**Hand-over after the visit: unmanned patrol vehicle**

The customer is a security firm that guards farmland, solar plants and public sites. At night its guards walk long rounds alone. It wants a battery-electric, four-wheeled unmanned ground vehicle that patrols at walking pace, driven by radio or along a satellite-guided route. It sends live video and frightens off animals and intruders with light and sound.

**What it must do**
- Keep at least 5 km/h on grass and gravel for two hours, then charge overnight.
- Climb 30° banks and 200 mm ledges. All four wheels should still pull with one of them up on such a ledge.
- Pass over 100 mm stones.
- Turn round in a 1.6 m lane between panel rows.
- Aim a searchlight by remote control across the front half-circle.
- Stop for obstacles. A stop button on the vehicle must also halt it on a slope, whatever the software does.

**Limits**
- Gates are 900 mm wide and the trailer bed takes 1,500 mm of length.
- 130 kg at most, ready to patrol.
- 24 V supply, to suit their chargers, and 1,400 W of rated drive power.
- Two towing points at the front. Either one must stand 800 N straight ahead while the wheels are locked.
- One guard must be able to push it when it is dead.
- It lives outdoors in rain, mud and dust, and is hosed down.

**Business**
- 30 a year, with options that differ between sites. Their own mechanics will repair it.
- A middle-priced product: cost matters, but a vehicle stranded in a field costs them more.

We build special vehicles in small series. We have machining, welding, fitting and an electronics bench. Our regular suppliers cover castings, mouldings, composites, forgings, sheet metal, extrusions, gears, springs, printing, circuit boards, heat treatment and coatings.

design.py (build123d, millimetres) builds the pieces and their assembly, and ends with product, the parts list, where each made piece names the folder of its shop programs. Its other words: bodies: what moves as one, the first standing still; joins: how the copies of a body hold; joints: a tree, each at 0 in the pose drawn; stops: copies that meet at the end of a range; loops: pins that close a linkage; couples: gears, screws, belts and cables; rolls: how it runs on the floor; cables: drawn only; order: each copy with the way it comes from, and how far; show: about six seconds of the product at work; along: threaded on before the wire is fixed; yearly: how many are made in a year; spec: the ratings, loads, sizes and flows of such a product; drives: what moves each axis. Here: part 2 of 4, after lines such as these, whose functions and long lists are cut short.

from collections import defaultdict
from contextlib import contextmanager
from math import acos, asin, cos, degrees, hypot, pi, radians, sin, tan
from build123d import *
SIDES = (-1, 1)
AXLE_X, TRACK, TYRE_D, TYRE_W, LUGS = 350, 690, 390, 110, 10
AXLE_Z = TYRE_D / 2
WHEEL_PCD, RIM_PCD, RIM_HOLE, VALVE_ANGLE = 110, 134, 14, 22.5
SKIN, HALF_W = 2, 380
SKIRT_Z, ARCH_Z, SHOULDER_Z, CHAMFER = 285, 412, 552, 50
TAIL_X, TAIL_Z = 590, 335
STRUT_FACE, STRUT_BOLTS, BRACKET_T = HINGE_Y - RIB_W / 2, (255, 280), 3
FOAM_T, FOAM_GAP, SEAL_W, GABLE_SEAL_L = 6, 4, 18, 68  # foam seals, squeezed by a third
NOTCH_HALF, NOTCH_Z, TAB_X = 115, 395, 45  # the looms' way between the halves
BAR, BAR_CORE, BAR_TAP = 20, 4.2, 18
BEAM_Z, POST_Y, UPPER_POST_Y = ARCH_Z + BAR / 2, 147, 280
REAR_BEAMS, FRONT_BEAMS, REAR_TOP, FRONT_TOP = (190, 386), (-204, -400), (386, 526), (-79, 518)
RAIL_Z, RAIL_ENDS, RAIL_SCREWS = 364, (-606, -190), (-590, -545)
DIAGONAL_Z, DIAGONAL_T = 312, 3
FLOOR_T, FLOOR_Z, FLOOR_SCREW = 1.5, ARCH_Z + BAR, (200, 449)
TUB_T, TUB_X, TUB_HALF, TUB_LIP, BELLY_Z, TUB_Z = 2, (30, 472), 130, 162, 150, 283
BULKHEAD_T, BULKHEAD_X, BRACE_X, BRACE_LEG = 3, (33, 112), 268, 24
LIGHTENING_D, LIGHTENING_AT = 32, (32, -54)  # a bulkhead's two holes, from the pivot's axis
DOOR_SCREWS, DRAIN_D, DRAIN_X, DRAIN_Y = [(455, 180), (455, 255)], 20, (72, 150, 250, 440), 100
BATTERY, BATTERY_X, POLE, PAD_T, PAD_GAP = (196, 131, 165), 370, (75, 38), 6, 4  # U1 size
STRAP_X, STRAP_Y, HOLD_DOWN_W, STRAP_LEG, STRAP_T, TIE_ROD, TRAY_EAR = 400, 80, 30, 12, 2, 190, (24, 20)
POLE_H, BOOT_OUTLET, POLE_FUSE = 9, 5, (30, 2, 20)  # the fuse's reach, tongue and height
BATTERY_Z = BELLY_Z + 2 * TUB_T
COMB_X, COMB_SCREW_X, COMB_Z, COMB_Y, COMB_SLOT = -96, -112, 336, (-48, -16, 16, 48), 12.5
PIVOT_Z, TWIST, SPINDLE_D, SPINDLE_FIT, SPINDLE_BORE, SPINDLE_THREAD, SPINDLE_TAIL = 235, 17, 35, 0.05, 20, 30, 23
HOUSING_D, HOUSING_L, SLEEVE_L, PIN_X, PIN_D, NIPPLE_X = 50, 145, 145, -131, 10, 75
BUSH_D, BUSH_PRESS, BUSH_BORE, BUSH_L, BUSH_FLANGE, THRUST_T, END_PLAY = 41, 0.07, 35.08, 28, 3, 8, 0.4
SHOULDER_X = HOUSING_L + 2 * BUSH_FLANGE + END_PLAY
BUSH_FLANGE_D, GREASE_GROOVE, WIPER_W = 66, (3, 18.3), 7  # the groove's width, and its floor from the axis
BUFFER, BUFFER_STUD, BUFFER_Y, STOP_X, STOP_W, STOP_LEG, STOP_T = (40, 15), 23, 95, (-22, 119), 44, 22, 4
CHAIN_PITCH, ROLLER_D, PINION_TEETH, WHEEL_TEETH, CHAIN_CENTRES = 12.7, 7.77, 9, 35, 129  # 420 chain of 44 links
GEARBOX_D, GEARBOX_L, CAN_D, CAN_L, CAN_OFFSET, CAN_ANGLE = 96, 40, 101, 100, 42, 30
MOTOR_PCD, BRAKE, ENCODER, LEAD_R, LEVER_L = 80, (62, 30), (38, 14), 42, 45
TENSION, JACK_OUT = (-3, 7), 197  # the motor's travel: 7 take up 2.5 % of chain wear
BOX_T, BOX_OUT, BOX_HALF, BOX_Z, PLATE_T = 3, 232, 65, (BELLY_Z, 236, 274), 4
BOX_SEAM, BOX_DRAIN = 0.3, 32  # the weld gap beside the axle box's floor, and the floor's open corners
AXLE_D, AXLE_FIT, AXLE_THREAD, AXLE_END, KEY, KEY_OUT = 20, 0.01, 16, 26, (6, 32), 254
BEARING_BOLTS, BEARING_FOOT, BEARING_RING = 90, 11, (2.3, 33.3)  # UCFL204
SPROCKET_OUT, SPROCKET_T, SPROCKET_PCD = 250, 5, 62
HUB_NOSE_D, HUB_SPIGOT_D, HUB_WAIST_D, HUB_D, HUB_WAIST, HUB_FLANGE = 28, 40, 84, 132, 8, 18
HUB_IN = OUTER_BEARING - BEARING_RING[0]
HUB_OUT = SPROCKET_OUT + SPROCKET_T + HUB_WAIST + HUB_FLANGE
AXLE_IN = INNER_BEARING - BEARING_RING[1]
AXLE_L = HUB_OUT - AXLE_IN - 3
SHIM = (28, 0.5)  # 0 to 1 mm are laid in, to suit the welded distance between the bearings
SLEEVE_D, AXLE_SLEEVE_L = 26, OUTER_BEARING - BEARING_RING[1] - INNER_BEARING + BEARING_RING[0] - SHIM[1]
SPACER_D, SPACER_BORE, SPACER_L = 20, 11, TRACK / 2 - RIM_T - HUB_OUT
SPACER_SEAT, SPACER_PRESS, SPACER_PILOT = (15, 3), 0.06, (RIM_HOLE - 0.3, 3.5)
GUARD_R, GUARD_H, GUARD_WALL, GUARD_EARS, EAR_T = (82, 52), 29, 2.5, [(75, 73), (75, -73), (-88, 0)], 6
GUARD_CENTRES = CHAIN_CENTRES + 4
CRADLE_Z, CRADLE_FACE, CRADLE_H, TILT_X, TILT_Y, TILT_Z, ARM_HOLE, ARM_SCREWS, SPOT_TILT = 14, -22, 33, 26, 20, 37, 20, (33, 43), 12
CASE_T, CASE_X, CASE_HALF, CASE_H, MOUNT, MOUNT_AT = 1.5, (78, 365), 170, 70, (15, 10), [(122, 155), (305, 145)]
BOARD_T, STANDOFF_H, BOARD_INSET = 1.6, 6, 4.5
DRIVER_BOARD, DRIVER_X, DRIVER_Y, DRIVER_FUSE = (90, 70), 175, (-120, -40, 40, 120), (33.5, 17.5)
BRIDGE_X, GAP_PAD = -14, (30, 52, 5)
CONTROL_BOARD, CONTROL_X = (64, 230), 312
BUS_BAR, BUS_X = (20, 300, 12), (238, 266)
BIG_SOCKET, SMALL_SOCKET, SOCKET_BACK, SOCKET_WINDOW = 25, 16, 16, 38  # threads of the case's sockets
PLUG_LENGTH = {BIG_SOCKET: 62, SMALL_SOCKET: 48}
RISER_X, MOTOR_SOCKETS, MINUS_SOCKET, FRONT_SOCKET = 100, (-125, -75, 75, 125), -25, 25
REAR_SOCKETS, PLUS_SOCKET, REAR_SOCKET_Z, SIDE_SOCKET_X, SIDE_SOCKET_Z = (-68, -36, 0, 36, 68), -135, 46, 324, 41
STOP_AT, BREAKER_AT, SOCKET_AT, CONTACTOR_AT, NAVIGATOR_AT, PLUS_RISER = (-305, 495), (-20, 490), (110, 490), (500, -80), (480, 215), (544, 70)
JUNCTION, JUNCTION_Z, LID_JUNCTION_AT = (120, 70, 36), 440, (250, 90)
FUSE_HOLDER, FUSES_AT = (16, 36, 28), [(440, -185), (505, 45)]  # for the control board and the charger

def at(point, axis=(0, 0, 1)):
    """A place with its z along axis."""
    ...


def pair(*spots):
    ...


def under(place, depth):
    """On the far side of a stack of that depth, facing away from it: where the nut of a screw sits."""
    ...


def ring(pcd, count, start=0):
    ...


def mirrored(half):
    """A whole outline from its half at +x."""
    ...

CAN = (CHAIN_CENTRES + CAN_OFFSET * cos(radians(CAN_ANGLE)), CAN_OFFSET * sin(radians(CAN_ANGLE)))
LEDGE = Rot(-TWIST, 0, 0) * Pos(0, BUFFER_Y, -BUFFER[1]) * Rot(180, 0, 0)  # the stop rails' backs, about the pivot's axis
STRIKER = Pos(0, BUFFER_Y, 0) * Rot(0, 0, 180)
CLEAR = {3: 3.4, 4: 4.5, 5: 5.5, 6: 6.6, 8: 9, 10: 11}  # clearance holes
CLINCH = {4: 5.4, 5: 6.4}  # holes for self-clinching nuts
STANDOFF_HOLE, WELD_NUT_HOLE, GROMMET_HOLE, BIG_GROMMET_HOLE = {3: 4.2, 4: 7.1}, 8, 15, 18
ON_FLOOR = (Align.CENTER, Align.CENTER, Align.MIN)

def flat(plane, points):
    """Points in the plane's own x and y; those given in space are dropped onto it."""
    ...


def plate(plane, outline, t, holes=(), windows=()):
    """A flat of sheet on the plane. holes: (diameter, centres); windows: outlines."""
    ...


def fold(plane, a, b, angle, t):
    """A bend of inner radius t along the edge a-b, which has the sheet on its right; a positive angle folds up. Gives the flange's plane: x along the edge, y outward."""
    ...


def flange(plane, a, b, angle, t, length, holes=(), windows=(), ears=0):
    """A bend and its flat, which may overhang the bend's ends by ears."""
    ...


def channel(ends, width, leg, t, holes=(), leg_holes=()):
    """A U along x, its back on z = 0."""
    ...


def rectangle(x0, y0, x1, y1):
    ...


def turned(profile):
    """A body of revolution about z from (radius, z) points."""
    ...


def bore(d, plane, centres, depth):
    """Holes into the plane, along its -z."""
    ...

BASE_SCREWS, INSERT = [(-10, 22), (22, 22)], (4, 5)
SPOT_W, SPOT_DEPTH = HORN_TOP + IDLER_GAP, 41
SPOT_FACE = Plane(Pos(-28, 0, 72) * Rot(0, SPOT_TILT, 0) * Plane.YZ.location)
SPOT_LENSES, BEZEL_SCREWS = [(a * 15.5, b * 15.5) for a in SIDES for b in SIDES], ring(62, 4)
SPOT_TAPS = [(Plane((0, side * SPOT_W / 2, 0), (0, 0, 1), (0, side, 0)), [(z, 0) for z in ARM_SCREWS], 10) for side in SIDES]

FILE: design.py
def make_spotlight():
    """Four-lens LED pod, about the tilt axis."""
    with BuildPart() as lamp:
        with BuildSketch(SPOT_FACE):
            RectangleRounded(76, 76, 22)
        extrude(amount=13)
        chamfer(lamp.faces().sort_by(Axis(SPOT_FACE.origin, SPOT_FACE.z_dir))[0].edges(), 1.5)
        with BuildSketch(SPOT_FACE.offset(13)):
            RectangleRounded(70, 70, 20)
        extrude(amount=8, taper=8)
        with BuildSketch(SPOT_FACE.offset(21)):
            Rectangle(SPOT_W, 54)
        extrude(amount=SPOT_DEPTH - 21)
        with Locations(SPOT_FACE.offset(SPOT_DEPTH)), GridLocations(8, 0, 5, 1):
            Box(3.5, 60, 18, mode=Mode.SUBTRACT)
        with Locations((0, 0, ARM_SCREWS[0] - 7)):
            Box(16, SPOT_W, 24, align=ON_FLOOR)
        bore(29, SPOT_FACE.offset(4), SPOT_LENSES, 4)
        bore(6, SPOT_FACE.offset(1), BEZEL_SCREWS, 1)
        for holes in SPOT_TAPS:
            bore(4, *holes)
    return lamp.part


def make_bezel_screw():
    """The head of one of the lamp's own screws."""
    with BuildPart() as head:
        turned([(0, 0), (2.85, 0), (2.85, 1), (2, 2), (0, 2)])
        hexagon(2, 0.8, 2, mode=Mode.SUBTRACT)
    return head.part


def make_spotlight_lens():
    with BuildPart() as lens:
        turned([(0, 0), (14.5, 0), (14.5, 2.5), (12, 3.5), (5, 3.5), (4, 2.5), (0, 2.5)])
    return lens.part


# ---------------------------------------------------------------- frame of T-slot profile

BAR_SIDE = [(10, -9), (10, -3.1), (8.2, -3.1), (8.2, -5.5), (6.6, -5.5), (3.9, -2.8), (3.9, 2.8), (6.6, 5.5), (8.2, 5.5), (8.2, 3.1), (10, 3.1), (10, 9)]
BAR_SECTION = [(x * c - y * s, x * s + y * c) for c, s in ((1, 0), (0, 1), (-1, 0), (0, -1)) for x, y in BAR_SIDE]
BEAM_L, TOP_BEAM_L = 2 * (HALF_W - SKIN), 2 * (HALF_W - 2 * SKIN)
beam_holes = lambda length, ys: sorted({length / 2 + side * y for side in SIDES for y in (POST_Y, UPPER_POST_Y, *ys)})
BARS = {  # length, cross holes, whether the ends are tapped M5
    "beam": (BEAM_L, beam_holes(BEAM_L, STRUT_BOLTS), True),
    "top_beam": (TOP_BEAM_L, beam_holes(TOP_BEAM_L, ()), True),
    "post": (ARCH_Z - TUB_Z, [DIAGONAL_Z - TUB_Z, RAIL_Z - TUB_Z], True),
    "tall_post": (FRONT_TOP[1] - BAR / 2 - TUB_Z, [], True),
    "upper_post": (REAR_TOP[1] - BAR / 2 - FLOOR_Z - FLOOR_T, [], True),
    "nose_rail": (RAIL_ENDS[1] - RAIL_ENDS[0], sorted(x - RAIL_ENDS[0] for x in (*RAIL_SCREWS, *FRONT_BEAMS)), False),
}


def bar(length, holes, ends_tapped):
    with BuildPart() as part:
        plate(Plane.XY, BAR_SECTION, length, [(BAR_CORE, [(0, 0)])])
        if holes:
            bore(CLEAR[5], Plane.XZ.offset(BAR / 2), [(0, z) for z in holes], BAR)
        if ends_tapped:
            for end in (Plane.YX, Plane.XY.offset(length)):
                bore(5, end, [(0, 0)], BAR_TAP)
    return part.part


def make_beam():
    return bar(*BARS["beam"])


def make_top_beam():
    return bar(*BARS["top_beam"])


def make_post():
    return bar(*BARS["post"])


def make_tall_post():
    return bar(*BARS["tall_post"])


def make_upper_post():
    return bar(*BARS["upper_post"])


def make_nose_rail():
    return bar(*BARS["nose_rail"])


def make_diagonal():
    """Keeps a pair of posts from racking; alike in both halves."""
    length = hypot(REAR_BEAMS[1] - REAR_BEAMS[0], RAIL_Z - DIAGONAL_Z)
    with BuildPart() as diagonal:
        with BuildSketch():
            SlotCenterPoint((length / 2, 0), (length, 0), BAR)
            with Locations((0, 0), (length, 0)):
                Circle(CLEAR[5] / 2, mode=Mode.SUBTRACT)
        extrude(amount=DIAGONAL_T)
    return diagonal.part


both_sides = lambda points: [(x, side * y) for x, y in points for side in SIDES]
FUSE_TAB = -FUSE_HOLDER[0] / 2 - 7
FUSE_SCREWS = [(x + FUSE_TAB, y) for x, y in FUSES_AT]
CONTACTOR_SCREWS = [(CONTACTOR_AT[0], CONTACTOR_AT[1] + side * 34) for side in SIDES]
NAVIGATOR_SCREWS = [(NAVIGATOR_AT[0] + side * 67, NAVIGATOR_AT[1]) for side in SIDES]
FLOOR_NUTS = [*CONTACTOR_SCREWS, *NAVIGATOR_SCREWS, *FUSE_SCREWS]
risers = lambda *ys: [(RISER_X, y) for y in ys]


def make_floor():
    """Carries the electrics and keeps the rear wheels' spray off them; water runs off through the slits along its edges."""
    front, rear, half, lip = SKIN + 2 * FLOOR_T, TAIL_X - SKIN - 2 * FLOOR_T, HALF_W - 3 * SKIN, FLOOR_SCREW[0] + 90
    with BuildPart() as floor:
        posts = both_sides([*((x, POST_Y) for x in REAR_BEAMS), (REAR_TOP[0], UPPER_POST_Y)])
        plate(Plane.XY, rectangle(front, -half, rear, half), FLOOR_T, [(CLEAR[5], posts), (CLEAR[4], both_sides(MOUNT_AT)), (CLINCH[4], FLOOR_NUTS),
                                                                         (BIG_GROMMET_HOLE, [PLUS_RISER]), (SOCKET_WINDOW, risers(*MOTOR_SOCKETS, MINUS_SOCKET, FRONT_SOCKET))])
        nuts = [(CLINCH[5], [(0, side * FLOOR_SCREW[0], FLOOR_SCREW[1] - FLOOR_Z) for side in SIDES])]
        flange(Plane.XY, (front, -lip), (front, lip), 90, FLOOR_T, 24, nuts)
        flange(Plane.XY, (rear, lip), (rear, -lip), 90, FLOOR_T, 24, nuts)
    return floor.part


# ---------------------------------------------------------------- chassis

TUB_POSTS = sorted(abs(x) for x in (*REAR_BEAMS, *FRONT_BEAMS, FRONT_TOP[0]))
SLOT_L, SLOT_SHIFT = TENSION[1] - TENSION[0], sum(TENSION) / 2


def make_tub():
    """Hat section, alike for both halves; z = 0 is the belly."""
    (x0, x1), edge, height = TUB_X, TUB_HALF - 2 * TUB_T, TUB_Z - BELLY_Z - 4 * TUB_T
    on_wall = lambda points: [(x, 0, z - BELLY_Z) for x, z in points]
    with BuildPart() as tub:
        plate(Plane.XY, rectangle(x0, -edge, x1, edge), TUB_T, [(DRAIN_D, both_sides((x, DRAIN_Y) for x in DRAIN_X))])
        for a, b in (((x0, edge), (x1, edge)), ((x1, -edge), (x0, -edge))):
            holes = [(32, on_wall([(AXLE_X, AXLE_Z)])), (CLEAR[10], on_wall((AXLE_X + side * BEARING_BOLTS / 2, AXLE_Z) for side in SIDES)), (CLEAR[5], on_wall(DOOR_SCREWS))]
            wall = flange(Plane.XY, a, b, 90, TUB_T, height, holes)
            with BuildSketch(wall):
                with Locations(*flat(wall, on_wall([(AXLE_X - CAN[0] - SLOT_SHIFT, AXLE_Z + CAN[1])]))):
                    SlotCenterToCenter(SLOT_L, CAN_D + 3)
            extrude(amount=TUB_T, mode=Mode.SUBTRACT)
            on_lip = lambda xs: [(x, POST_Y if a[1] > 0 else -POST_Y, 0) for x in xs]
            flange(wall, (0, height), (x1 - x0, height), -90, TUB_T, TUB_LIP - TUB_HALF - TUB_T, [(CLEAR[5], on_lip((TAB_X, -COMB_SCREW_X, *TUB_POSTS)))])
    return tub.part


def make_bulkhead():
    """About the pivot's axis. The lower windows take the rear half's stop rails, the upper ones those of the front half."""
    half, low, top = TUB_HALF - TUB_T, BELLY_Z + TUB_T - PIVOT_Z, TUB_Z - 2 * TUB_T - PIVOT_Z
    window = rectangle(-STOP_W / 2 - 0.15, -0.15, STOP_W / 2 + 0.15, STOP_LEG + 1)
    windows = [flat(Plane.YZ, [(seat * Pos(0, y, z)).position for y, z in window]) for seat in pair(LEDGE, STRIKER)]
    with BuildPart() as bulkhead:
        plate(Plane.XY, mirrored([(half - 6, low), (half, low + 6), (half, top)]), BULKHEAD_T, [(HOUSING_D + 0.3, [(0, 0)]), (LIGHTENING_D, mirrored([LIGHTENING_AT]))], windows)
    return bulkhead.part


def make_tub_brace():
    """Keeps the tub's walls upright against the axles' leverage; its outer corner is the y axis."""
    half, top = TUB_HALF - TUB_T, Plane.XY.offset(-TUB_T)
    with BuildPart() as brace:
        plate(top, rectangle(-BRACE_LEG, -half, -2 * TUB_T, half), TUB_T)
        flange(top, (-2 * TUB_T, half), (-2 * TUB_T, -half), -90, TUB_T, BRACE_LEG - 2 * TUB_T)
    return brace.part


def make_axle_box():
    """Outrigger for the outer bearing; z = 0 is the outside of its web. Its floor takes the wheel's push fore and aft: it is welded to both legs,
    and level with the belly into the flare of the tub's bend. The floor's open corners drain it and let tools reach the inner bearing's bolts and the posts' screws."""
    edge, (low, top, root), web = BOX_HALF - 2 * BOX_T, (z - AXLE_Z for z in BOX_Z), Plane.XY.offset(-BOX_T)
    foot, wall, half = low + 2 * BOX_T, TUB_HALF - BOX_OUT, BOX_HALF - BOX_T - BOX_SEAM
    with BuildPart() as box:
        plate(web, rectangle(-edge, foot, edge, top), BOX_T, [(32, [(0, 0)]), (CLEAR[10], ring(BEARING_BOLTS, 2))])
        for side in SIDES:
            leg = fold(web, *[(side * edge, y) for y in (foot + BOX_T, top)][::-side], -90, BOX_T)
            plate(leg, [(0, low, -2 * BOX_T), (0, top, -2 * BOX_T), (0, top, -20), (0, root, wall + 12), (0, root, wall), (0, low, wall)], BOX_T,
                  [(CLEAR[6], [(0, 0, JACK_OUT - BOX_OUT)]), (40, [(0, 20, -70)])])
        floor = fold(web, (edge - BOX_T, foot), (BOX_T - edge, foot), -90, BOX_T)
        plate(floor, [(x, 0, z) for x, z in mirrored([(half, -2 * BOX_T), (half, wall + BOX_DRAIN), (half - BOX_DRAIN, wall + BOX_DRAIN), (half - BOX_DRAIN, wall)])], BOX_T)
    return box.part


def make_stop_rail():
    """Runs through both bulkheads: a buffer's ledge on the rear half, its striker on the front half."""
    return channel(STOP_X, STOP_W, STOP_LEG, STOP_T, [(CLEAR[8], [(0, 0)])])


def make_buffer():
    d, height = BUFFER
    with BuildPart() as buffer:
        turned([*shank(8, BUFFER_STUD), (d / 2, 0), (d / 2, height - 1), (d / 2 - 1, height), (0, height)])
    return buffer.part


def make_battery_tray():
    """Its sides are low enough for the inner bearings to pass over; two ears take the tie rods."""
    half, side, ear, (width, height) = BATTERY[0] / 2 + 0.5, BATTERY[1] / 2 + 0.5 - TUB_T, STRAP_X - BATTERY_X, TRAY_EAR
    ends, bend, low = (TUB_T - half + 4, half - 3), height - 2 * TUB_T, 12
    outline = [(ends[0], 2 * TUB_T), (ends[1], 2 * TUB_T), (ends[1], low), (ear + width / 2, low), (ear + width / 2, bend), (ear - width / 2, bend), (ear - width / 2, low), (ends[0], low)]
    with BuildPart() as tray:
        plate(Plane.XY, rectangle(TUB_T - half, -side, ends[1], side), TUB_T)
        for way in SIDES:
            wall = fold(Plane.XY, *[(x, way * side) for x in ends][::way], 90, TUB_T)
            plate(wall, [(x, 0, z) for x, z in outline], TUB_T)
            flange(wall, *flat(wall, [(ear + k * way * width / 2, 0, bend) for k in SIDES]), -90, TUB_T, 20, [(WELD_NUT_HOLE, [(ear, way * STRAP_Y, 0)])])
        flange(Plane.XY, (TUB_T - half, 4 - side), (TUB_T - half, side - 4), 90, TUB_T, 14)
    return tray.part


POLES = [(side * POLE[0], POLE[1]) for side in SIDES]  # minus, plus
POLE_TAPS = (Plane.XY.offset(BATTERY[2] + POLE_H), POLES, 10)


def make_battery():
    with BuildPart() as battery:
        with BuildSketch():
            RectangleRounded(*BATTERY[:2], 6)
        extrude(amount=BATTERY[2])
        fillet(battery.faces().sort_by(Axis.Z)[0].edges(), 3)
        with Locations((0, 0, BATTERY[2])), Locations(*POLES):
            Cylinder(8, POLE_H, align=ON_FLOOR)
        bore(6, *POLE_TAPS)
    return battery.part


def make_pole_fuse():
    """A cube fuse on a tongue for an M6 pole, with its cable stud on top."""
    reach, tongue, height = POLE_FUSE
    with BuildPart() as fuse:
        plate(Plane.XY, rectangle(-10, -reach - 11, 10, 9), tongue, [(CLEAR[6], [(0, 0)])])
        with Locations((0, -reach, tongue)):
            Box(22, 22, 11, align=ON_FLOOR)
            Cylinder(6.5, height - tongue, align=ON_FLOOR)
    return fuse.part


def make_pole_boot():
    """Grips the minus pole, on whose top it is drawn; the cable leaves toward -x."""
    with BuildPart() as boot:
        turned([(7.75, -6), (10, -6), (10, 10), (8, 12), (0, 12), (0, 10), (7.75, 10)])
        with BuildSketch(Plane.YZ.offset(-8)):
            with Locations((0, BOOT_OUTLET)):
                Circle(6)
        extrude(amount=-14)
        bore(8.2, Plane.YZ, [(0, BOOT_OUTLET)], 22)
    return boot.part


def make_fuse_cover():
    """Grips the pole fuse, and covers its tongue, screw and stud."""
    reach, _, height = POLE_FUSE
    with BuildPart() as cover:
        plate(Plane.XY, rectangle(-13, -reach - 13, 13, 11), height + 6)
        with BuildSketch():
            Polygon(*rectangle(-10.7, -reach - 10.7, 10.7, 8.7), align=None)
        extrude(amount=height + 4, mode=Mode.SUBTRACT)
        bore(8.2, Plane.YZ.offset(13), [(-reach, height - 2)], 26)
    return cover.part


STRAP_Z = BATTERY_Z + BATTERY[2] + PAD_GAP


def make_battery_strap():
    """Drawn down on two tie rods, it clamps any case from 150 to 175 high."""
    return channel((-STRAP_Y - 11, STRAP_Y + 11), HOLD_DOWN_W, STRAP_LEG, STRAP_T, [(CLEAR[6], ring(2 * STRAP_Y, 2))])


def make_tie_rod():
    with BuildPart() as rod:
        turned([*shank(6, TIE_ROD), (0, 0)])
    return rod.part


def make_battery_pad():
    with BuildPart() as pad:
        Box(HOLD_DOWN_W - 4 * STRAP_T, BATTERY[1] - 11, PAD_T, align=ON_FLOOR)
    return pad.part


def make_battery_door():
    """Closes the tub's end. The battery slides out this way once its strap is off; the front one after the nose plate."""
    face, edge, low, top = Plane.YZ.offset(-TUB_T), TUB_HALF - 3 * TUB_T, BELLY_Z + 2 * TUB_T, TUB_Z - TUB_T
    with BuildPart() as door:
        plate(face, rectangle(-edge, low, edge, top), TUB_T)
        for side in SIDES:
            flange(face, *[(side * edge, z) for z in (low, top)][::-side], -90, TUB_T, 24, [(CLINCH[5], [(x - TUB_X[1], 0, z) for x, z in DOOR_SCREWS])])
    return door.part


def make_cable_comb():
    """Holds the front half's heavy cables close to the pivot's axis; they are laid in from above, with their plugs on."""
    edge, rise = COMB_X - COMB_SCREW_X - 2 * SKIN, COMB_Z - TUB_Z - 2 * SKIN
    with BuildPart() as comb:
        plate(Plane.XY, rectangle(-10, -TUB_LIP, edge, TUB_LIP), SKIN, [(CLEAR[5], both_sides([(0, POST_Y)]))])
        leg = flange(Plane.XY, (edge, 70), (edge, -70), 90, SKIN, rise + 16, [(BIG_GROMMET_HOLE, [(70 - y, rise) for y in COMB_Y])])
        with BuildSketch(leg):
            with Locations(*((70 - y, rise + 10) for y in COMB_Y)):
                Rectangle(COMB_SLOT, 20)
        extrude(amount=SKIN, mode=Mode.SUBTRACT)
    return comb.part


# ---------------------------------------------------------------- roll pivot

def tube_profile(outside, inside, length, lead=0.5):
    r, i = outside / 2, inside / 2
    return [(i + lead, 0), (r - lead, 0), (r, lead), (r, length - lead), (r - lead, length), (i + lead, length), (i, length - lead), (i, lead)]


def make_pivot_housing():
    with BuildPart() as housing:
        turned(tube_profile(HOUSING_D, BUSH_D, HOUSING_L, 1))
        bore(6, Plane.YZ.offset(HOUSING_D / 2), [(0, NIPPLE_X - BUSH_FLANGE)], 8)
    return housing.part


def make_pivot_sleeve():
    with BuildPart() as sleeve:
        turned(tube_profile(HOUSING_D, SPINDLE_D, SLEEVE_L, 1))
        bore(PIN_D, Plane.YZ.offset(HOUSING_D / 2), [(0, -PIN_X)], HOUSING_D)
    return sleeve.part


def make_pivot_bush():
    """Its groove leads the grease along the journal to the thrust face, and out under the wiper's lip."""
    r, i, rim = (BUSH_D + BUSH_PRESS) / 2, BUSH_BORE / 2, BUSH_FLANGE_D / 2
    with BuildPart() as bush:
        turned([(i + 1, 0), (rim - 0.5, 0), (rim, 0.5), (rim, BUSH_FLANGE), (r, BUSH_FLANGE), (r, BUSH_L - 1), (r - 0.5, BUSH_L), (i + 0.5, BUSH_L), (i, BUSH_L - 0.5), (i, 1)])
        with Locations((GREASE_GROOVE[1] / 2, 0, 0)):
            Box(GREASE_GROOVE[1], GREASE_GROOVE[0], BUSH_L, align=ON_FLOOR, mode=Mode.SUBTRACT)
    return bush.part


SPINDLE_RELIEF = (27.6, 3)


def make_pivot_spindle():
    """z = 0 is where it leaves the sleeve."""
    r, t, end = (SPINDLE_D - SPINDLE_FIT) / 2, SPINDLE_THREAD / 2, SHOULDER_X + SPINDLE_TAIL
    neck, relief = SPINDLE_RELIEF[0] / 2, SHOULDER_X + SPINDLE_RELIEF[1]
    with BuildPart() as spindle:
        turned([(SPINDLE_BORE / 2, -SLEEVE_L), (r - 1, -SLEEVE_L), (r, 1 - SLEEVE_L), (r, SHOULDER_X - 0.5), (r - 0.5, SHOULDER_X), (neck, SHOULDER_X), (neck, relief), (t, relief), (t, end - 1), (t - 1, end), (SPINDLE_BORE / 2, end)])
        bore(PIN_D, Plane.YZ.offset(SPINDLE_D), [(0, PIN_X)], 2 * SPINDLE_D)
    return spindle.part


THRUST_BORE = SPINDLE_THREAD + 0.3


def make_thrust_washer():
    with BuildPart() as washer:
        turned(tube_profile(HOUSING_D, THRUST_BORE, THRUST_T, 0.3))
    return washer.part


def make_pivot_nut():
    with BuildPart() as nut:
        turned([(SPINDLE_THREAD / 2, 0), (19, 0), (22.5, 2), (22.5, 8), (19, 11), (SPINDLE_THREAD / 2, 11)])
        with PolarLocations(22.5, 4):
            Box(4, 5, 30, mode=Mode.SUBTRACT)
    return nut.part


def make_wiper():
    """V-ring V-50A, which is stretched onto its seat; z = 0 is the bush's flange, which its lip presses on."""
    r = HOUSING_D / 2 - 1
    with BuildPart() as wiper:
        turned([(r, 2.2), (r + 5, -0.3), (r + 5.5, 0.6), (r + 1.8, 3), (r + 5, 3.4), (r + 4, WIPER_W), (r, WIPER_W)])
    return wiper.part


def make_cross_pin():
    with BuildPart() as pin:
        turned(tube_profile(PIN_D, PIN_D - 4, HOUSING_D))
        with Locations((0, PIN_D / 2, 0)):
            Box(0.6, PIN_D, HOUSING_D, align=ON_FLOOR, mode=Mode.SUBTRACT)
    return pin.part


def make_grease_nipple():
    with BuildPart() as nipple:
        turned([(0, -4.5), (3, -4.5), (3, 0), (2.2, 3), (2.2, 6), (3.2, 8), (2, 11), (0, 11)])
        hexagon(7, 0, 3)
    return nipple.part


# ---------------------------------------------------------------- wheel drive

pitch_radius = lambda teeth: CHAIN_PITCH / 2 / sin(pi / teeth)


def sprocket(teeth, tip_d, start):
    """Roller seats and flanks for ISO 606 chain; the first gap lies at the angle start."""
    r, seat, half = pitch_radius(teeth), ROLLER_D / 2 + 0.1, 180 / teeth
    flank = CHAIN_PITCH - seat
    polar = lambda radius, angle: Vector(radius, 0).rotate(Axis.Z, angle)
    tip = degrees(acos((r ** 2 + (tip_d / 2) ** 2 - flank ** 2) / (r * tip_d))) - half
    with BuildSketch() as wheel:
        with BuildLine():
            for k in range(teeth):
                angle = start + 2 * half * k
                before, here, after = (polar(r, angle + 2 * half * n) for n in (-1, 0, 1))
                a, b = (here + (other - here).normalized() * seat for other in (before, after))
                RadiusArc(polar(tip_d / 2, angle - half + tip), a, -flank)
                ThreePointArc(a, polar(r - seat, angle), b)
                RadiusArc(b, polar(tip_d / 2, angle + half - tip), -flank)
                Line(polar(tip_d / 2, angle + half - tip), polar(tip_d / 2, angle + half + tip))
        make_face()
    return wheel.sketch


def make_wheel_sprocket():
    teeth = sprocket(WHEEL_TEETH, 148, 180)
    with BuildPart() as wheel:
        extrude(teeth, SPROCKET_T)
        bore(HUB_SPIGOT_D + 0.2, Plane.XY.offset(SPROCKET_T), [(0, 0)], SPROCKET_T)
        bore(CLEAR[6], Plane.XY.offset(SPROCKET_T), ring(SPROCKET_PCD, 4, 45), SPROCKET_T)
        bore(20, Plane.XY.offset(SPROCKET_T), ring(100, 8, 22.5), SPROCKET_T)
    return wheel.part


def make_chain():
    """44 links about the axle, on their middle plane."""
    big = [Vector(pitch_radius(WHEEL_TEETH), 0).rotate(Axis.Z, 180 + 360 * k / WHEEL_TEETH) for k in range(-11, 12)]
    small = [Vector(CHAIN_CENTRES, 0) + Vector(pitch_radius(PINION_TEETH), 0).rotate(Axis.Z, 360 * k / PINION_TEETH) for k in range(-2, 3)]
    span = lambda a, b: [a + (b - a) * (k / 9) for k in range(1, 9)]
    pins = [*big, *span(big[-1], small[0]), *small, *span(small[-1], big[0])]
    links = list(zip(pins, pins[1:] + pins[:1]))
    with BuildPart() as chain:
        with BuildSketch():
            with Locations(*pins):
                Circle(ROLLER_D / 2)
        extrude(amount=3.2, both=True)
        for first, inner in ((0, 3.2), (1, 4.7)):
            with BuildSketch(Plane.XY.offset(inner), Plane.XY.offset(-inner - 1.5)):
                for a, b in links[first::2]:
                    SlotCenterPoint((a + b) / 2, b, 11)
            extrude(amount=1.5)
    return chain.part


MOTOR_TAIL = -GEARBOX_L - CAN_L
MOTOR_TAPS, GEAR_Z, GEAR_R = (Plane.XY, ring(MOTOR_PCD, 4, 45), 14), (-30, -18), (37.8, 3.9)
ROTOR_Z, ROTOR_R, ROTOR_SHAFT_R = (MOTOR_TAIL + 14, -GEARBOX_L - 4), 28, 5
LEVER_SEAT = Plane((CAN_OFFSET + CAN_D / 2 + 4, 0, -GEARBOX_L / 2), (0, 0, -1), (1, 0, 0))


def hull(a, b, distance):
    """The outline round two circles of radius a and b, the second that far along x."""
    lean = asin((a - b) / distance)
    touch = lambda r, x, side: (x + r * sin(lean), side * r * cos(lean))
    with BuildSketch() as outline:
        with BuildLine():
            ThreePointArc(touch(a, 0, 1), (-a, 0), touch(a, 0, -1))
            ThreePointArc(touch(b, distance, -1), (distance + b, 0), touch(b, distance, 1))
            for side in SIDES:
                Line(touch(a, 0, side), touch(b, distance, side))
        make_face()
    return outline.sketch


def make_gear_motor():
    """The sealed case of reducer and motor, about its output shaft, on its mounting face."""
    gearbox = hull(GEARBOX_D / 2, CAN_D / 2 + 1, CAN_OFFSET)
    on_can = lambda z: Plane.XY.offset(z).shift_origin((CAN_OFFSET, 0, z))
    with BuildPart() as motor:
        extrude(gearbox, -GEARBOX_L)
        chamfer(motor.faces().sort_by(Axis.Z)[0].edges(), 1)
        with Locations((CAN_OFFSET, 0, MOTOR_TAIL)):
            Cylinder(CAN_D / 2 - 1, CAN_L, align=ON_FLOOR)
            Cylinder(CAN_D / 2, 14, align=ON_FLOOR)
            with Locations((LEAD_R, 0, -12)):
                Cylinder(8, 12, align=ON_FLOOR)
        Cylinder(14, 6, align=ON_FLOOR)
        bore(15, Plane.XY.offset(6), [(0, 0)], 40)
        bore(6, *MOTOR_TAPS)
        # Rooms for the gear wheel and the armature, and the pilot for the brake
        bore(2 * GEAR_R[0] + 2, Plane.XY.offset(GEAR_Z[1] + 1), [(0, 0)], GEAR_Z[1] - GEAR_Z[0] + 2)
        bore(2 * ROTOR_SHAFT_R + 0.04, on_can(GEAR_Z[1] + 1), [(0, 0)], -MOTOR_TAIL)
        bore(2 * ROTOR_R + 2, on_can(ROTOR_Z[1] + 0.1), [(0, 0)], ROTOR_Z[1] - ROTOR_Z[0] + 0.2)
        bore(30, on_can(MOTOR_TAIL + 2), [(0, 0)], 2)
        # The freewheel lever's boss, whose collar is open over a quarter turn
        with Locations(LEVER_SEAT.offset(-5)):
            Cylinder(10, 9, align=ON_FLOOR)
        with Locations(LEVER_SEAT):
            Cylinder(6.2, 4, align=ON_FLOOR, mode=Mode.SUBTRACT)
            with Locations((7, 7, 0)):
                Box(20, 20, 4, align=ON_FLOOR, mode=Mode.SUBTRACT)
        bore(8.04, LEVER_SEAT, [(0, 0)], 10)
        bore(12, LEVER_SEAT.offset(-10), [(0, 0)], 4)
    return motor.part


def make_motor_shaft():
    """The reducer's output, with its gear wheel and the nine-tooth sprocket that it is sold with."""
    teeth, z = sprocket(PINION_TEETH, 42, 0), SPROCKET_OUT - BOX_OUT
    gear = [(7.48, GEAR_Z[0]), (GEAR_R[0], GEAR_Z[0]), (GEAR_R[0], GEAR_Z[1]), (7.48, GEAR_Z[1])]
    with BuildPart() as shaft:
        turned([(0, -33.9), (7.48, -33.9), *gear, (7.48, 6.1), (10, 6.1), (10, z), (4, z), (4, z + SPROCKET_T + 6), (0, z + SPROCKET_T + 6)])
        extrude(Pos(0, 0, z) * teeth, SPROCKET_T)
        hexagon(13, z + SPROCKET_T, 5)
    return shaft.part


BRAKE_DISC, ENCODER_MAGNET = (24, 7, 11), (10, 3, 8)  # radius, and both faces behind the unit's own seat


def make_armature():
    """Its pinion drives the reducer; its second shaft end carries the brake's disc and the encoder's magnet."""
    collar = lambda r, front, back: [(ROTOR_SHAFT_R, front), (r, front), (r, back), (ROTOR_SHAFT_R, back)]
    disc, magnet = ((r, seat - a, seat - b) for (r, a, b), seat in ((BRAKE_DISC, MOTOR_TAIL), (ENCODER_MAGNET, MOTOR_TAIL - BRAKE[1])))
    with BuildPart() as armature:
        turned([(0, GEAR_Z[1]), (GEAR_R[1], GEAR_Z[1]), (GEAR_R[1], GEAR_Z[0] - 2), (ROTOR_SHAFT_R, GEAR_Z[0] - 2), *collar(ROTOR_R, *ROTOR_Z[::-1]), *collar(*disc), *collar(*magnet)[:3], (0, magnet[2])])
    return armature.part


def make_motor_brake():
    """A closed can on the motor's tail, round the armature's disc."""
    (d, length), (r, a, b), hole = BRAKE, BRAKE_DISC, ROTOR_SHAFT_R + 0.5
    with BuildPart() as brake:
        turned([(hole, -2), (15, -2), (15, 0), (d / 2, 0), (d / 2, length - 1), (d / 2 - 1, length), (hole, length), (hole, b + 0.2), (r + 1, b + 0.2), (r + 1, a - 0.2), (hole, a - 0.2)])
    return brake.part


def make_motor_encoder():
    (d, length), (r, _, b) = ENCODER, ENCODER_MAGNET
    with BuildPart() as encoder:
        turned([(r + 1, 0), (d / 2, 0), (d / 2, length - 1), (d / 2 - 1, length), (0, length), (0, b + 1), (r + 1, b + 1)])
    return encoder.part


def make_freewheel_lever():
    """A quarter turn, between two detents, lifts the reducer's dog clutch, and the vehicle can be pushed."""
    with BuildPart() as lever:
        turned([(0, -13.5), (5.5, -13.5), (5.5, -10.05), (4, -10.05), (4, 0.05), (6, 0.05), (6, 6), (0, 6)])
        with BuildSketch(Plane.XY.offset(0.05)):
            Rectangle(LEVER_L, 6, align=(Align.MIN, Align.CENTER))
            with Locations((LEVER_L - 8, 0)):
                SlotOverall(24, 12)
        extrude(amount=4)
    return lever.part


def make_motor_plate():
    """About the axle. A jack screw pushes the motor along its slots to tension the chain."""
    outline = hull(GUARD_R[0] + 1, GUARD_R[1] + 1, GUARD_CENTRES)
    with BuildPart() as part:
        with BuildSketch():
            add(outline)
            with Locations(*GUARD_EARS):
                Circle(9)
                Circle(2, mode=Mode.SUBTRACT)
            Circle(HUB_SPIGOT_D / 2 + 2, mode=Mode.SUBTRACT)
            with Locations(*ring(BEARING_BOLTS, 2)):
                Circle(CLEAR[10] / 2, mode=Mode.SUBTRACT)
            with Locations((CHAIN_CENTRES + SLOT_SHIFT, 0)):
                SlotCenterToCenter(SLOT_L, 44, mode=Mode.SUBTRACT)
                with Locations(*ring(MOTOR_PCD, 4, 45 + CAN_ANGLE)):
                    SlotCenterToCenter(SLOT_L, CLEAR[6], mode=Mode.SUBTRACT)
        extrude(amount=PLATE_T)
    return part.part


def make_chain_guard():
    outside, inside = (hull(GUARD_R[0] - wall, GUARD_R[1] - wall, GUARD_CENTRES) for wall in (0, GUARD_WALL))
    with BuildPart() as guard:
        extrude(outside, GUARD_H)
        fillet(guard.faces().sort_by(Axis.Z)[-1].edges(), 3)
        with Locations(*GUARD_EARS):
            Cylinder(9, EAR_T, align=ON_FLOOR)
        extrude(inside, GUARD_H - GUARD_WALL, mode=Mode.SUBTRACT)
        bore(HUB_D + 4, Plane.XY.offset(GUARD_H), [(0, 0)], GUARD_WALL)
        bore(CLEAR[4], Plane.XY.offset(EAR_T), GUARD_EARS, EAR_T)
    return guard.part


def make_flange_bearing():
    """UCFL204 housing with the outer ring, balls and seals of its insert."""
    lobe = hull(30, 11.5, BEARING_BOLTS / 2)
    with BuildPart() as bearing:
        with PolarLocations(0, 2):
            add(extrude(lobe, BEARING_FOOT, mode=Mode.PRIVATE))
        turned([(0, 0), (30, 0), (30, BEARING_FOOT), (28, 25.5), (23.5, 25.5), (23.5, 23), (0, 23)])
        bore(29.7, Plane.XY.offset(26), [(0, 0)], 26)
        bore(47, Plane.XY.offset(6), [(0, 0)], 6)
        bore(12, Plane.XY.offset(BEARING_FOOT), ring(BEARING_BOLTS, 2), BEARING_FOOT)
    return bearing.part


def make_bearing_ring():
    with BuildPart() as inner:
        turned([(r, z + BEARING_RING[0]) for r, z in tube_profile(29.6, AXLE_D, BEARING_RING[1] - BEARING_RING[0])])
    return inner.part


AXLE_RELIEF, KEY_Z, KEY_DEPTH = (13, 4), KEY_OUT - AXLE_IN - 1.5, 3.5


def make_axle():
    """Nuts at both ends, tightened to 80 N m, draw bearings, shim, sleeve and hub into one stack."""
    r, t, neck, relief = (AXLE_D - AXLE_FIT) / 2, AXLE_THREAD / 2, AXLE_RELIEF[0] / 2, AXLE_RELIEF[1]
    end = [(r, -1), (r - 1, 0), (neck, 0), (neck, relief), (t, relief), (t, AXLE_END - 1.5), (t - 1.5, AXLE_END), (0, AXLE_END)]
    with BuildPart() as axle:
        turned([*((x, -z) for x, z in reversed(end)), *((x, AXLE_L + z) for x, z in end)])
        with BuildSketch(Plane.YZ.offset(AXLE_D / 2 - KEY_DEPTH)):
            with Locations((0, KEY_Z)):
                SlotOverall(KEY[1], KEY[0], rotation=90)
        extrude(amount=KEY_DEPTH, mode=Mode.SUBTRACT)
    return axle.part


def make_key():
    with BuildPart() as key:
        with BuildSketch(Plane.YZ):
            SlotOverall(KEY[1], KEY[0], rotation=90)
        extrude(amount=KEY[0])
    return key.part


def make_axle_sleeve():
    with BuildPart() as sleeve:
        turned(tube_profile(SLEEVE_D, AXLE_D + 1, AXLE_SLEEVE_L))
    return sleeve.part


def make_shim():
    with BuildPart() as shim:
        turned(rectangle(AXLE_D / 2 + 0.05, 0, SHIM[0] / 2, SHIM[1]))
    return shim.part


HUB_L, HUB_SEAT, HUB_NOSE_L, HUB_KEYWAY = HUB_OUT - HUB_IN, SPROCKET_OUT + SPROCKET_T - HUB_IN, 11, 12.8

def make_hub():
    nose, spigot, waist, rim, back = HUB_NOSE_D / 2, HUB_SPIGOT_D / 2, HUB_WAIST_D / 2, HUB_D / 2, HUB_SEAT + HUB_WAIST
    with BuildPart() as hub:
        turned([(AXLE_D / 2 + 0.5, 0), (nose - 0.5, 0), (nose, 0.5), (nose, HUB_NOSE_L), (spigot - 1, HUB_NOSE_L), (spigot, HUB_NOSE_L + 1), (spigot, HUB_SEAT), (waist - 0.5, HUB_SEAT), (waist, HUB_SEAT + 0.5), (waist, back),
                (rim - 1, back), (rim, back + 1), (rim, HUB_L - 1), (rim - 1, HUB_L), (AXLE_D / 2 + 0.5, HUB_L), (AXLE_D / 2, HUB_L - 0.5), (AXLE_D / 2, 0.5)])
        with Locations((HUB_KEYWAY / 2, 0, 0)):
            Box(HUB_KEYWAY, KEY[0], HUB_L, align=ON_FLOOR, mode=Mode.SUBTRACT)
        bore(10, Plane.XY.offset(HUB_L), ring(WHEEL_PCD, 4), HUB_FLANGE)
        bore(SPACER_SEAT[0], Plane.XY.offset(HUB_L), ring(WHEEL_PCD, 4), SPACER_SEAT[1])
        bore(6, Plane.XY.offset(HUB_L), ring(SPROCKET_PCD, 4, 45), HUB_FLANGE + HUB_WAIST)
    return hub.part


def make_wheel_spacer():
    """Its spigot is pressed into the hub, and the wheel hangs on its pilot while the bolts are started."""
    r, i, spigot, pilot = SPACER_D / 2, SPACER_BORE / 2, (SPACER_SEAT[0] + SPACER_PRESS) / 2, SPACER_PILOT[0] / 2
    low, top = 0.2 - SPACER_SEAT[1], SPACER_L + SPACER_PILOT[1]
    with BuildPart() as spacer:
        turned([(i + 0.3, low), (spigot - 0.4, low), (spigot, low + 0.4), (spigot, 0), (r, 0), (r, SPACER_L), (pilot, SPACER_L), (pilot, top - 0.5), (pilot - 0.5, top), (i + 0.3, top), (i, top - 0.3), (i, low + 0.3)])
    return spacer.part


# ---------------------------------------------------------------- electrics

CASE_MID, CASE_L = sum(CASE_X) / 2, CASE_X[1] - CASE_X[0]
COVER_SCREWS, COVER_SCREW_Z = (CASE_X[0] + 50, CASE_X[1] - 80), CASE_H - 10
board_holes = lambda size: [(a * (size[0] / 2 - BOARD_INSET), b * (size[1] / 2 - BOARD_INSET)) for a in SIDES for b in SIDES]
DRIVER_HOLES = [*board_holes(DRIVER_BOARD), *((BRIDGE_X, side * (DRIVER_BOARD[1] / 2 - BOARD_INSET)) for side in SIDES)]
CONTROL_HOLES = [*board_holes(CONTROL_BOARD), *((side * (CONTROL_BOARD[0] / 2 - BOARD_INSET), -18) for side in SIDES)]
STANDOFFS = [*((DRIVER_X + x, row + y) for row in DRIVER_Y for x, y in DRIVER_HOLES), *((CONTROL_X + x, y) for x, y in CONTROL_HOLES)]
BUS_SCREW_Y = BUS_BAR[1] / 2 - 6


def make_case():
    """Folded aluminium tray for the boards. Gap pads lead each bridge's 4 W into its floor, and the black anodised case gives them off 10 K above the air."""
    x0, x1, half, rise = CASE_X[0] + 2 * CASE_T, CASE_X[1] - 2 * CASE_T, CASE_HALF - 2 * CASE_T, CASE_H - 2 * CASE_T
    with BuildPart() as case:
        # The four corner seams get a bead of polyurethane sealant
        sockets = [(BIG_SOCKET + 0.5, risers(*MOTOR_SOCKETS, MINUS_SOCKET)), (SMALL_SOCKET + 0.5, risers(FRONT_SOCKET))]
        plate(Plane.XY, rectangle(x0, -half, x1, half), CASE_T, [(STANDOFF_HOLE[3], STANDOFFS), (CLEAR[4], both_sides(MOUNT_AT)), (CLINCH[4], both_sides((x, BUS_SCREW_Y) for x in BUS_X)), *sockets])
        for side in SIDES:
            holes = [(CLINCH[4], [(x, 0, COVER_SCREW_Z) for x in COVER_SCREWS]), (SMALL_SOCKET + 0.5, [(SIDE_SOCKET_X, 0, SIDE_SOCKET_Z)])]
            flange(Plane.XY, *[(x, side * half) for x in (x0 + 1, x1 - 1)][::side], 90, CASE_T, rise, holes, ears=2.2)
        flange(Plane.XY, (x0, 1 - half), (x0, half - 1), 90, CASE_T, rise, ears=2.2)
        sockets = [(BIG_SOCKET + 0.5, [(0, PLUS_SOCKET, REAR_SOCKET_Z)]), (SMALL_SOCKET + 0.5, [(0, y, REAR_SOCKET_Z) for y in REAR_SOCKETS])]
        flange(Plane.XY, (x1, half - 1), (x1, 1 - half), 90, CASE_T, rise, sockets, ears=2.2)
    return case.part


def make_case_cover():
    x0, x1, edge = CASE_X[0] - 3, CASE_X[1] + 3, CASE_HALF - CASE_T
    with BuildPart() as cover:
        plate(Plane.XY, rectangle(x0, -edge, x1, edge), CASE_T)
        for side in SIDES:
            flange(Plane.XY, *[(x, side * edge) for x in (x0, x1)][::side], -90, CASE_T, 19, [(CLEAR[4], [(x, 0, COVER_SCREW_Z - CASE_H - FOAM_GAP) for x in COVER_SCREWS])])
    return cover.part


def make_case_gasket():
    """Stuck into the cover; the rim of the case sinks 2 mm into it."""
    with BuildPart() as gasket:
        with BuildSketch():
            RectangleRounded(CASE_L + 4, 2 * CASE_HALF - 0.4, 2)
            RectangleRounded(CASE_L - 16, 2 * CASE_HALF - 16, 4, mode=Mode.SUBTRACT)
        extrude(amount=FOAM_T)
    return gasket.part


def board(size, holes, pegs=()):
    with BuildPart() as part:
        plate(Plane.XY, rectangle(-size[0] / 2, -size[1] / 2, size[0] / 2, size[1] / 2), BOARD_T, [(3.2, holes), *pegs])
    return part.part


def make_driver_board():
    return board(DRIVER_BOARD, DRIVER_HOLES, [(2.4, [DRIVER_FUSE])])


def make_control_board():
    return board(CONTROL_BOARD, CONTROL_HOLES)


def make_gap_pad():
    """Squeezed by a tenth between the case's floor and the copper under a bridge."""
    with BuildPart() as pad:
        Box(*GAP_PAD, align=ON_FLOOR)
    return pad.part


def make_bus_bar():
    width, length, height = BUS_BAR
    with BuildPart() as bus:
        plate(Plane.XY, rectangle(-width / 2, -length / 2, width / 2, length / 2), 4, [(CLEAR[4], both_sides([(0, BUS_SCREW_Y)]))])
        Box(width - 4, length - 26, height, align=ON_FLOOR)
        with Locations((0, 0, height)):
            with GridLocations(0, 20, 1, 14):
                Cylinder(3.5, 3, align=ON_FLOOR)
            with GridLocations(0, 100, 1, 3):
                Cylinder(5, 7, align=ON_FLOOR)
    return bus.part


def make_rubber_mount():
    d, height = MOUNT
    with BuildPart() as mount:
        turned([(0, -10), (2, -10), (2, 0), (d / 2, 0), (d / 2, height), (2, height), (2, height + 10), (0, height + 10)])
    return mount.part


CONTACTOR_STUD = 15


def make_contactor():
    with BuildPart() as contactor:
        plate(Plane.XY, rectangle(-15, -41, 15, 41), 3, [(CLEAR[4], both_sides([(0, 34)]))])
        Cylinder(27, 42, align=ON_FLOOR)
        with Locations(*((side * CONTACTOR_STUD, 0, 42) for side in SIDES)):
            Cylinder(6, 10, align=ON_FLOOR)
    return contactor.part


def make_fuse_holder():
    """In-line holder with a cap and a mounting tab; a lead leaves at each end."""
    with BuildPart() as holder:
        plate(Plane.XY, rectangle(FUSE_TAB - 6, -7, 0, 7), 3, [(CLEAR[4], [(FUSE_TAB, 0)])])
        with BuildSketch():
            RectangleRounded(*FUSE_HOLDER[:2], 4)
        extrude(amount=FUSE_HOLDER[2])
    return holder.part


BREAKER_TAPS = (Plane.XY, ring(64, 2), 5)


def make_breaker():
    """Its flange on z = 0, the lever toward +z, the studs behind."""
    with BuildPart() as breaker:
        plate(Plane.XY.offset(-5), rectangle(-39, -21, 39, 21), 5)
        plate(Plane.XY.offset(-32), rectangle(-22, -17, 22, 17), 37)
        plate(Plane.XY.offset(5), rectangle(-14, -4, 10, 4), 7)
        with Locations(*((x, y, -48) for x, y in ring(26, 2))):
            Cylinder(5, 16, align=ON_FLOOR)
        bore(5, *BREAKER_TAPS)
    return breaker.part


def make_stop_button():
    with BuildPart() as button:
        turned([(0, -48), (10.5, -48), (10.5, -14), (11, -14), (11, 0), (15, 0), (15, 14), (10, 16), (10, 30), (27, 34), (28, 40), (22, 45), (0, 48)])
    return button.part


def make_charge_socket():
    with BuildPart() as socket:
        turned([(0, -28), (10.5, -28), (10.5, -14), (11, -14), (11, 0), (15, 0), (15, 3), (13, 3), (13, 14), (11.5, 15), (0, 15)])
    return socket.part


def make_navigator():
    with BuildPart() as unit:
        plate(Plane.XY, rectangle(-74, -35, 74, 35), 3, [(CLEAR[4], ring(134, 2))])
        with BuildSketch():
            RectangleRounded(120, 90, 6)
        extrude(amount=42)
        with Locations((0, 0, 42)), GridLocations(35, 0, 3, 1):
            Cylinder(6, 10, align=ON_FLOOR)
    return unit.part


JUNCTION_TAPS = (Plane.YX, [(0, side * 50) for side in SIDES], 8)
JUNCTION_PORTS = [*(((x, JUNCTION[1] / 2), (0, 1)) for x in (-45, -15, 15, 45)), *(((side * JUNCTION[0] / 2, 0), (side, 0)) for side in SIDES), ((-40, -JUNCTION[1] / 2), (0, -1))]
JUNCTION_PLUGS = [at((*spot, JUNCTION[2] / 2), (*way, 0)) for spot, way in JUNCTION_PORTS]
PLUG_L = 12


def make_junction_box():
    with BuildPart() as box:
        with BuildSketch():
            RectangleRounded(*JUNCTION[:2], 5)
        extrude(amount=JUNCTION[2])
        with Locations(*JUNCTION_PLUGS):
            Cylinder(7, PLUG_L, align=ON_FLOOR)
        bore(4, *JUNCTION_TAPS)
    return box.part


def grommet(hole, opening):
    """Split, so that it goes round a finished lead whose plug has passed the bare hole; the sheet lies under z = 0."""
    r = hole / 2
    with BuildPart() as part:
        turned([(opening / 2, -4), (r - 0.2, -4), (r + 0.6, -2), (r, -2), (r, 0), (r + 2.5, 0), (r + 2, 2), (opening / 2, 2)])
    return part.part


def make_grommet():
    return grommet(BIG_GROMMET_HOLE, COMB_SLOT)


def make_sealing_grommet():
    return grommet(GROMMET_HOLE, 4.4)  # its membrane closes round any lead of 2 to 4 mm


def make_socket(d):
    """Keyed panel socket with its seal, on the panel's outer face."""
    r = d / 2
    with BuildPart() as socket:
        turned([(0, -SOCKET_BACK), (r - 1.5, -SOCKET_BACK), (r - 1.5, -9), (r, -9), (r, 0), (r + 3.5, 0), (r + 3.5, 3), (r, 3), (r, 13), (r - 2.5, 13), (r - 2.5, 4), (0, 4)])
        with Locations((r - 2.5, 0, 4)):
            Box(2, 2, 9, align=ON_FLOOR)
    return socket.part


def make_plug(d):
    """With its coupling ring and cable clamp, as it sits on its socket."""
    r, length = d / 2, PLUG_LENGTH[d]
    with BuildPart() as plug:
        turned([(0, 5), (r - 2.7, 5), (r - 2.7, 13), (r, 13), (r, 4), (r + 3.5, 4), (r + 3.5, 20), (r + 1, 20), (r + 1, length - 12), (r - 3, length), (0, length)])
        with Locations((r - 2.5, 0, 5)):
            Box(2.4, 2.4, 8, align=ON_FLOOR, mode=Mode.SUBTRACT)
    return plug.part


# ---------------------------------------------------------------- standard fasteners

ACROSS_FLATS = {3: 5.5, 4: 7, 5: 8, 6: 10, 8: 13, 10: 16, 12: 17, 16: 24, 22: 27}
CAP_HEAD = {4: (7, 3), 5: (8.5, 4), 6: (10, 5)}  # head, key
BUTTON_HEAD = {3: (5.7, 1.65, 2), 4: (7.6, 2.2, 2.5), 5: (9.5, 2.75, 3), 6: (10.5, 3.3, 4)}  # head, height, key
HEX_HEAD, NUT_M6, WELD_NUT = {6: 4, 8: 5.3, 10: 6.4}, 5.2, (11, 5)
LOCKNUT = {3: (2.4, 4), 4: (3.2, 5), 5: (4.7, 6.2), 6: (5.2, 7), 8: (6.8, 9.2), 10: (8.4, 11.4), 16: (14.8, 19.6)}  # hexagon, overall
WIDE_WASHER = (5.3, 15, 1.2)
WASHER = {6: (6.4, 12, 1.6), 10: (10.5, 20, 2), 16: (17, 30, 3)}
CLINCH_NUT = {4: 7.9, 5: 8.7}


def hexagon(across, z, height, hole=0, mode=Mode.ADD):
    with BuildSketch(Plane.XY.offset(z)) as outline:
        RegularPolygon(across / 2, 6, major_radius=False)
        if hole:
            Circle(hole / 2, mode=Mode.SUBTRACT)
    extrude(outline.sketch, height, mode=mode)


def shank(d, length):
    return [(0, -length), (d / 2 - 0.4, -length), (d / 2, 0.4 - length), (d / 2, 0)]


def make_cap_screw(d, length):
    head, key = CAP_HEAD[d]
    with BuildPart() as screw:
        turned([*shank(d, length), (head / 2, 0), (head / 2, 0.9 * d), (0.45 * head, d), (0, d)])
        hexagon(key, 0.45 * d, d, mode=Mode.SUBTRACT)
    return screw.part


def make_button_screw(d, length):
    head, height, key = BUTTON_HEAD[d]
    with BuildPart() as screw:
        turned([*shank(d, length), (head / 2, 0), (head / 2, 0.15 * height), (0.4 * head, 0.6 * height), (0.62 * key, height), (0, height)])
        hexagon(key, 0.4 * height, height, mode=Mode.SUBTRACT)
    return screw.part


def make_bolt(d, length):
    with BuildPart() as bolt:
        turned([*shank(d, length), (0, 0)])
        hexagon(ACROSS_FLATS[d], 0, HEX_HEAD[d])
    return bolt.part


def make_locknut(d):
    body, height = LOCKNUT[d]
    with BuildPart() as nut:
        turned([(d / 2, body), (0.47 * ACROSS_FLATS[d], body), (0.4 * ACROSS_FLATS[d], height), (d / 2, height)])
        hexagon(ACROSS_FLATS[d], 0, body, d)
    return nut.part


def make_nut():
    with BuildPart() as nut:
        hexagon(ACROSS_FLATS[6], 0, NUT_M6, 6)
    return nut.part


def make_weld_nut():
    with BuildPart() as nut:
        turned(rectangle(3, -0.8, WELD_NUT_HOLE / 2 - 0.05, 0))
        hexagon(WELD_NUT[0], 0, WELD_NUT[1], 6)
    return nut.part


def make_insert():
    with BuildPart() as insert:
        turned(rectangle(1.5, -INSERT[1], INSERT[0] / 2, 0))
    return insert.part


def make_panel_nut(d, across):
    with BuildPart() as nut:
        hexagon(across, 0, 5, d)
    return nut.part


def make_washer(d):
    inside, outside, thick = WASHER[d]
    with BuildPart() as washer:
        turned(rectangle(inside / 2, 0, outside / 2, thick))
    return washer.part


def make_wide_washer():
    inside, outside, thick = WIDE_WASHER
    with BuildPart() as washer:
        turned(rectangle(inside / 2, 0, outside / 2, thick))
    return washer.part


def make_clinch_nut(d):
    with BuildPart() as nut:
        turned([(d / 2, -0.9), (CLINCH[d] / 2, -0.9), (CLINCH[d] / 2, 0), (CLINCH_NUT[d] / 2, 0), (CLINCH_NUT[d] / 2, 2), (d / 2, 2)])
    return nut.part


def make_standoff(d, height):
    with BuildPart() as standoff:
        turned(rectangle(d / 2, 0, STANDOFF_HOLE[d] / 2, height))
    return standoff.part


# ---------------------------------------------------------------- where each copy goes, in the order of assembly
# Screws without a locknut, except on battery poles and boards, are set with medium thread locker, which is no join below

places, bodies, joins, order = defaultdict(list), defaultdict(list), [], []
benches = [order]
UP, DOWN, AFT, AHEAD = (0, 0, 1), (0, 0, -1), (1, 0, 0), (-1, 0, 0)
axis_of = lambda place: tuple(round(v, 6) + 0.0 for v in Plane(place).z_dir)


def copy(piece, body, place):
    places[piece].append(place)
    bodies[body].append(f"{piece}-{len(places[piece])}")
    return bodies[body][-1]


def step(copies, way, travel):
    benches[-1].append({"put": list(copies), "from": tuple(way), "travel": travel} if benches[-1] else {"put": list(copies)})
    return copies


def put(piece, body, spots, way=None, travel=20, join=None):
    """Copies of a piece, each coming from way, or else down its own z axis. join: (the copy that holds them, how)."""
    spots = spots if isinstance(spots, list) else [spots]
    copies, ways = [copy(piece, body, spot) for spot in spots], defaultdict(list)
    for name, spot in zip(copies, spots):
        ways[way or axis_of(spot)].append(name)
    for direction, names in ways.items():
        step(names, direction, travel)
    joins.extend([name, *join] for name in copies if join)
    return copies


def glazed(body, housing, place, lens, spots, way, travel, heads=()):
    """A lamp, with the lenses that are bonded into it, and the heads of its own screws."""
    lamp, *rest = step([copy(housing, body, place), *(copy(lens, body, place * spot) for spot in spots), *(copy("Bezel screw", body, place * head) for head in heads)], way, travel)
    joins.extend([name, lamp, "glue"] for name in rest[:len(spots)])


def screws(piece, body, spots):
    return put(piece, body, spots, travel=int(piece.rpartition("x")[2]) + 2)


def bolted(piece, body, spots, grip, nut=None):
    """Screws through a stack of that depth, with their locknuts."""
    screws(piece, body, spots)
    put(nut or "Locknut " + piece.split()[-1].partition("x")[0], body, [under(spot, grip) for spot in spots], travel=int(piece.rpartition("x")[2]) - grip + 2)


def on_washers(body, spots):
    """Wide washers, which bridge a profile's slot. Gives the places on top of them."""
    put("Wide washer", body, spots, travel=14)
    return [spot * Pos(0, 0, WIDE_WASHER[2]) for spot in spots]


def clinched(d, sheet, body, heads, depth):
    """Self-clinching nuts behind the sheet, that far under the heads of their screws."""
    put(f"Clinch nut M{d}", body, [under(head, depth) for head in heads], travel=3, join=(sheet, "press"))


@contextmanager
def aside(name, way, travel):
    """What is put within is built on the bench, and then comes in as one."""
    benches.append([])
    yield
    steps = benches.pop()
    benches[-1].append({"group": name, "steps": steps})
    step(["@" + name], way, travel)


on_tub = lambda x, lift=0: pair(at((x, POST_Y, TUB_Z + lift)))
under_tub = lambda x: [under(spot, TUB_T) for spot in on_tub(x)]
on_axis = lambda x, way=1: Location(Plane((x, 0, PIVOT_Z), UP, (way, 0, 0)))
HALVES = {"rear": (1, Pos()), "front": (-1, Rot(0, 0, 180))}
tubs, stop_rails, buffers = {}, {}, []
at_ties = lambda end, z: pair(at((end * STRAP_X, STRAP_Y, z)))
EAR_Z = BELLY_Z + TUB_T + TRAY_EAR[1]

# Half-frames: MIG welded in a jig, then powder coated
for half, (end, turn) in HALVES.items():
    with aside(f"{half} chassis", (end, 0, 0), SHOULDER_X + SPINDLE_TAIL + 30):
        with aside(f"{half} weldment", UP, 10):
            [tubs[half]] = put("Tub", half, turn * Pos(0, 0, BELLY_Z))
            with aside(f"{half} pivot tube", UP, 140):
                [tube] = put("Pivot housing", half, on_axis(BUSH_FLANGE)) if end > 0 else put("Pivot sleeve", half, on_axis(0, -1))
                walls = [put("Bulkhead", half, turn * Pos(x, 0, PIVOT_Z) * Plane.YZ.location, (way * end, 0, 0), 60, (tube, "weld"))[0] for x, way in zip(BULKHEAD_X, SIDES)]
            joins.extend([wall, tubs[half], "weld"] for wall in walls)
            put("Axle box", half, [Location(Plane((end * AXLE_X, side * BOX_OUT, AXLE_Z), (-side, 0, 0), (0, side, 0))) for side in SIDES], travel=40, join=(tubs[half], "weld"))
            with aside(f"{half} tray", UP, 140):
                [tray] = put("Battery tray", half, turn * Pos(BATTERY_X, 0, BELLY_Z + TUB_T), join=(tubs[half], "weld"))
                put("Weld nut M6", half, [under(ear, TUB_T) for ear in at_ties(end, EAR_Z)], travel=3, join=(tray, "weld"))
            put("Tub brace", half, turn * Pos(BRACE_X, 0, TUB_Z - 2 * TUB_T), travel=35, join=(tubs[half], "weld"))
            seats = pair(Pos(0, 0, PIVOT_Z) * (LEDGE if end > 0 else STRIKER))
            stop_rails[half] = put("Stop rail", half, seats, (-end, 0, 0), STOP_X[1] - TUB_X[0] + 5)
            joins.extend([rail, wall, "weld"] for rail in stop_rails[half] for wall in walls)
        if end > 0:
            put("Pivot bush", half, on_axis(0) * Rot(0, 0, 90), AHEAD, BUSH_L, (tube, "press"))
            put("Pivot bush", half, on_axis(HOUSING_L + 2 * BUSH_FLANGE, -1) * Rot(0, 0, 90), AFT, BUSH_L, (tube, "press"))
            put("Grease nipple", half, Pos(NIPPLE_X, 0, PIVOT_Z + HOUSING_D / 2), travel=8)
            buffers = put("Buffer", half, [under(seat, 0) for seat in seats], travel=BUFFER_STUD + 2)
            put("Locknut M8", half, [seat * Pos(0, 0, STOP_T) for seat in seats], travel=BUFFER_STUD)
        else:
            put("Wiper", half, on_axis(0, -1), AFT, WIPER_W + 2, (tube, "press"))
            put("Pivot spindle", half, on_axis(0), travel=SLEEVE_L + 5)
            put("Cross pin", half, Pos(PIN_X, 0, PIVOT_Z - HOUSING_D / 2), travel=HOUSING_D + 2, join=(tube, "press"))
[washer] = put("Thrust washer", "front", on_axis(SHOULDER_X), travel=SPINDLE_TAIL + 2)
put("Wiper", "front", on_axis(SHOULDER_X - END_PLAY), travel=SPINDLE_TAIL + 2, join=(washer, "press"))
put("Pivot nut", "front", on_axis(SHOULDER_X + THRUST_T), travel=SPINDLE_TAIL)

# Posts
for half, xs, piece in (("rear", REAR_BEAMS, "Post"), ("front", FRONT_BEAMS, "Post"), ("front", FRONT_TOP[:1], "Tall post")):
    feet = [spot for x in xs for spot in on_tub(x)]
    put(piece, half, feet)
    screws("Cap screw M5x12", half, [under(foot, TUB_T) for foot in feet])
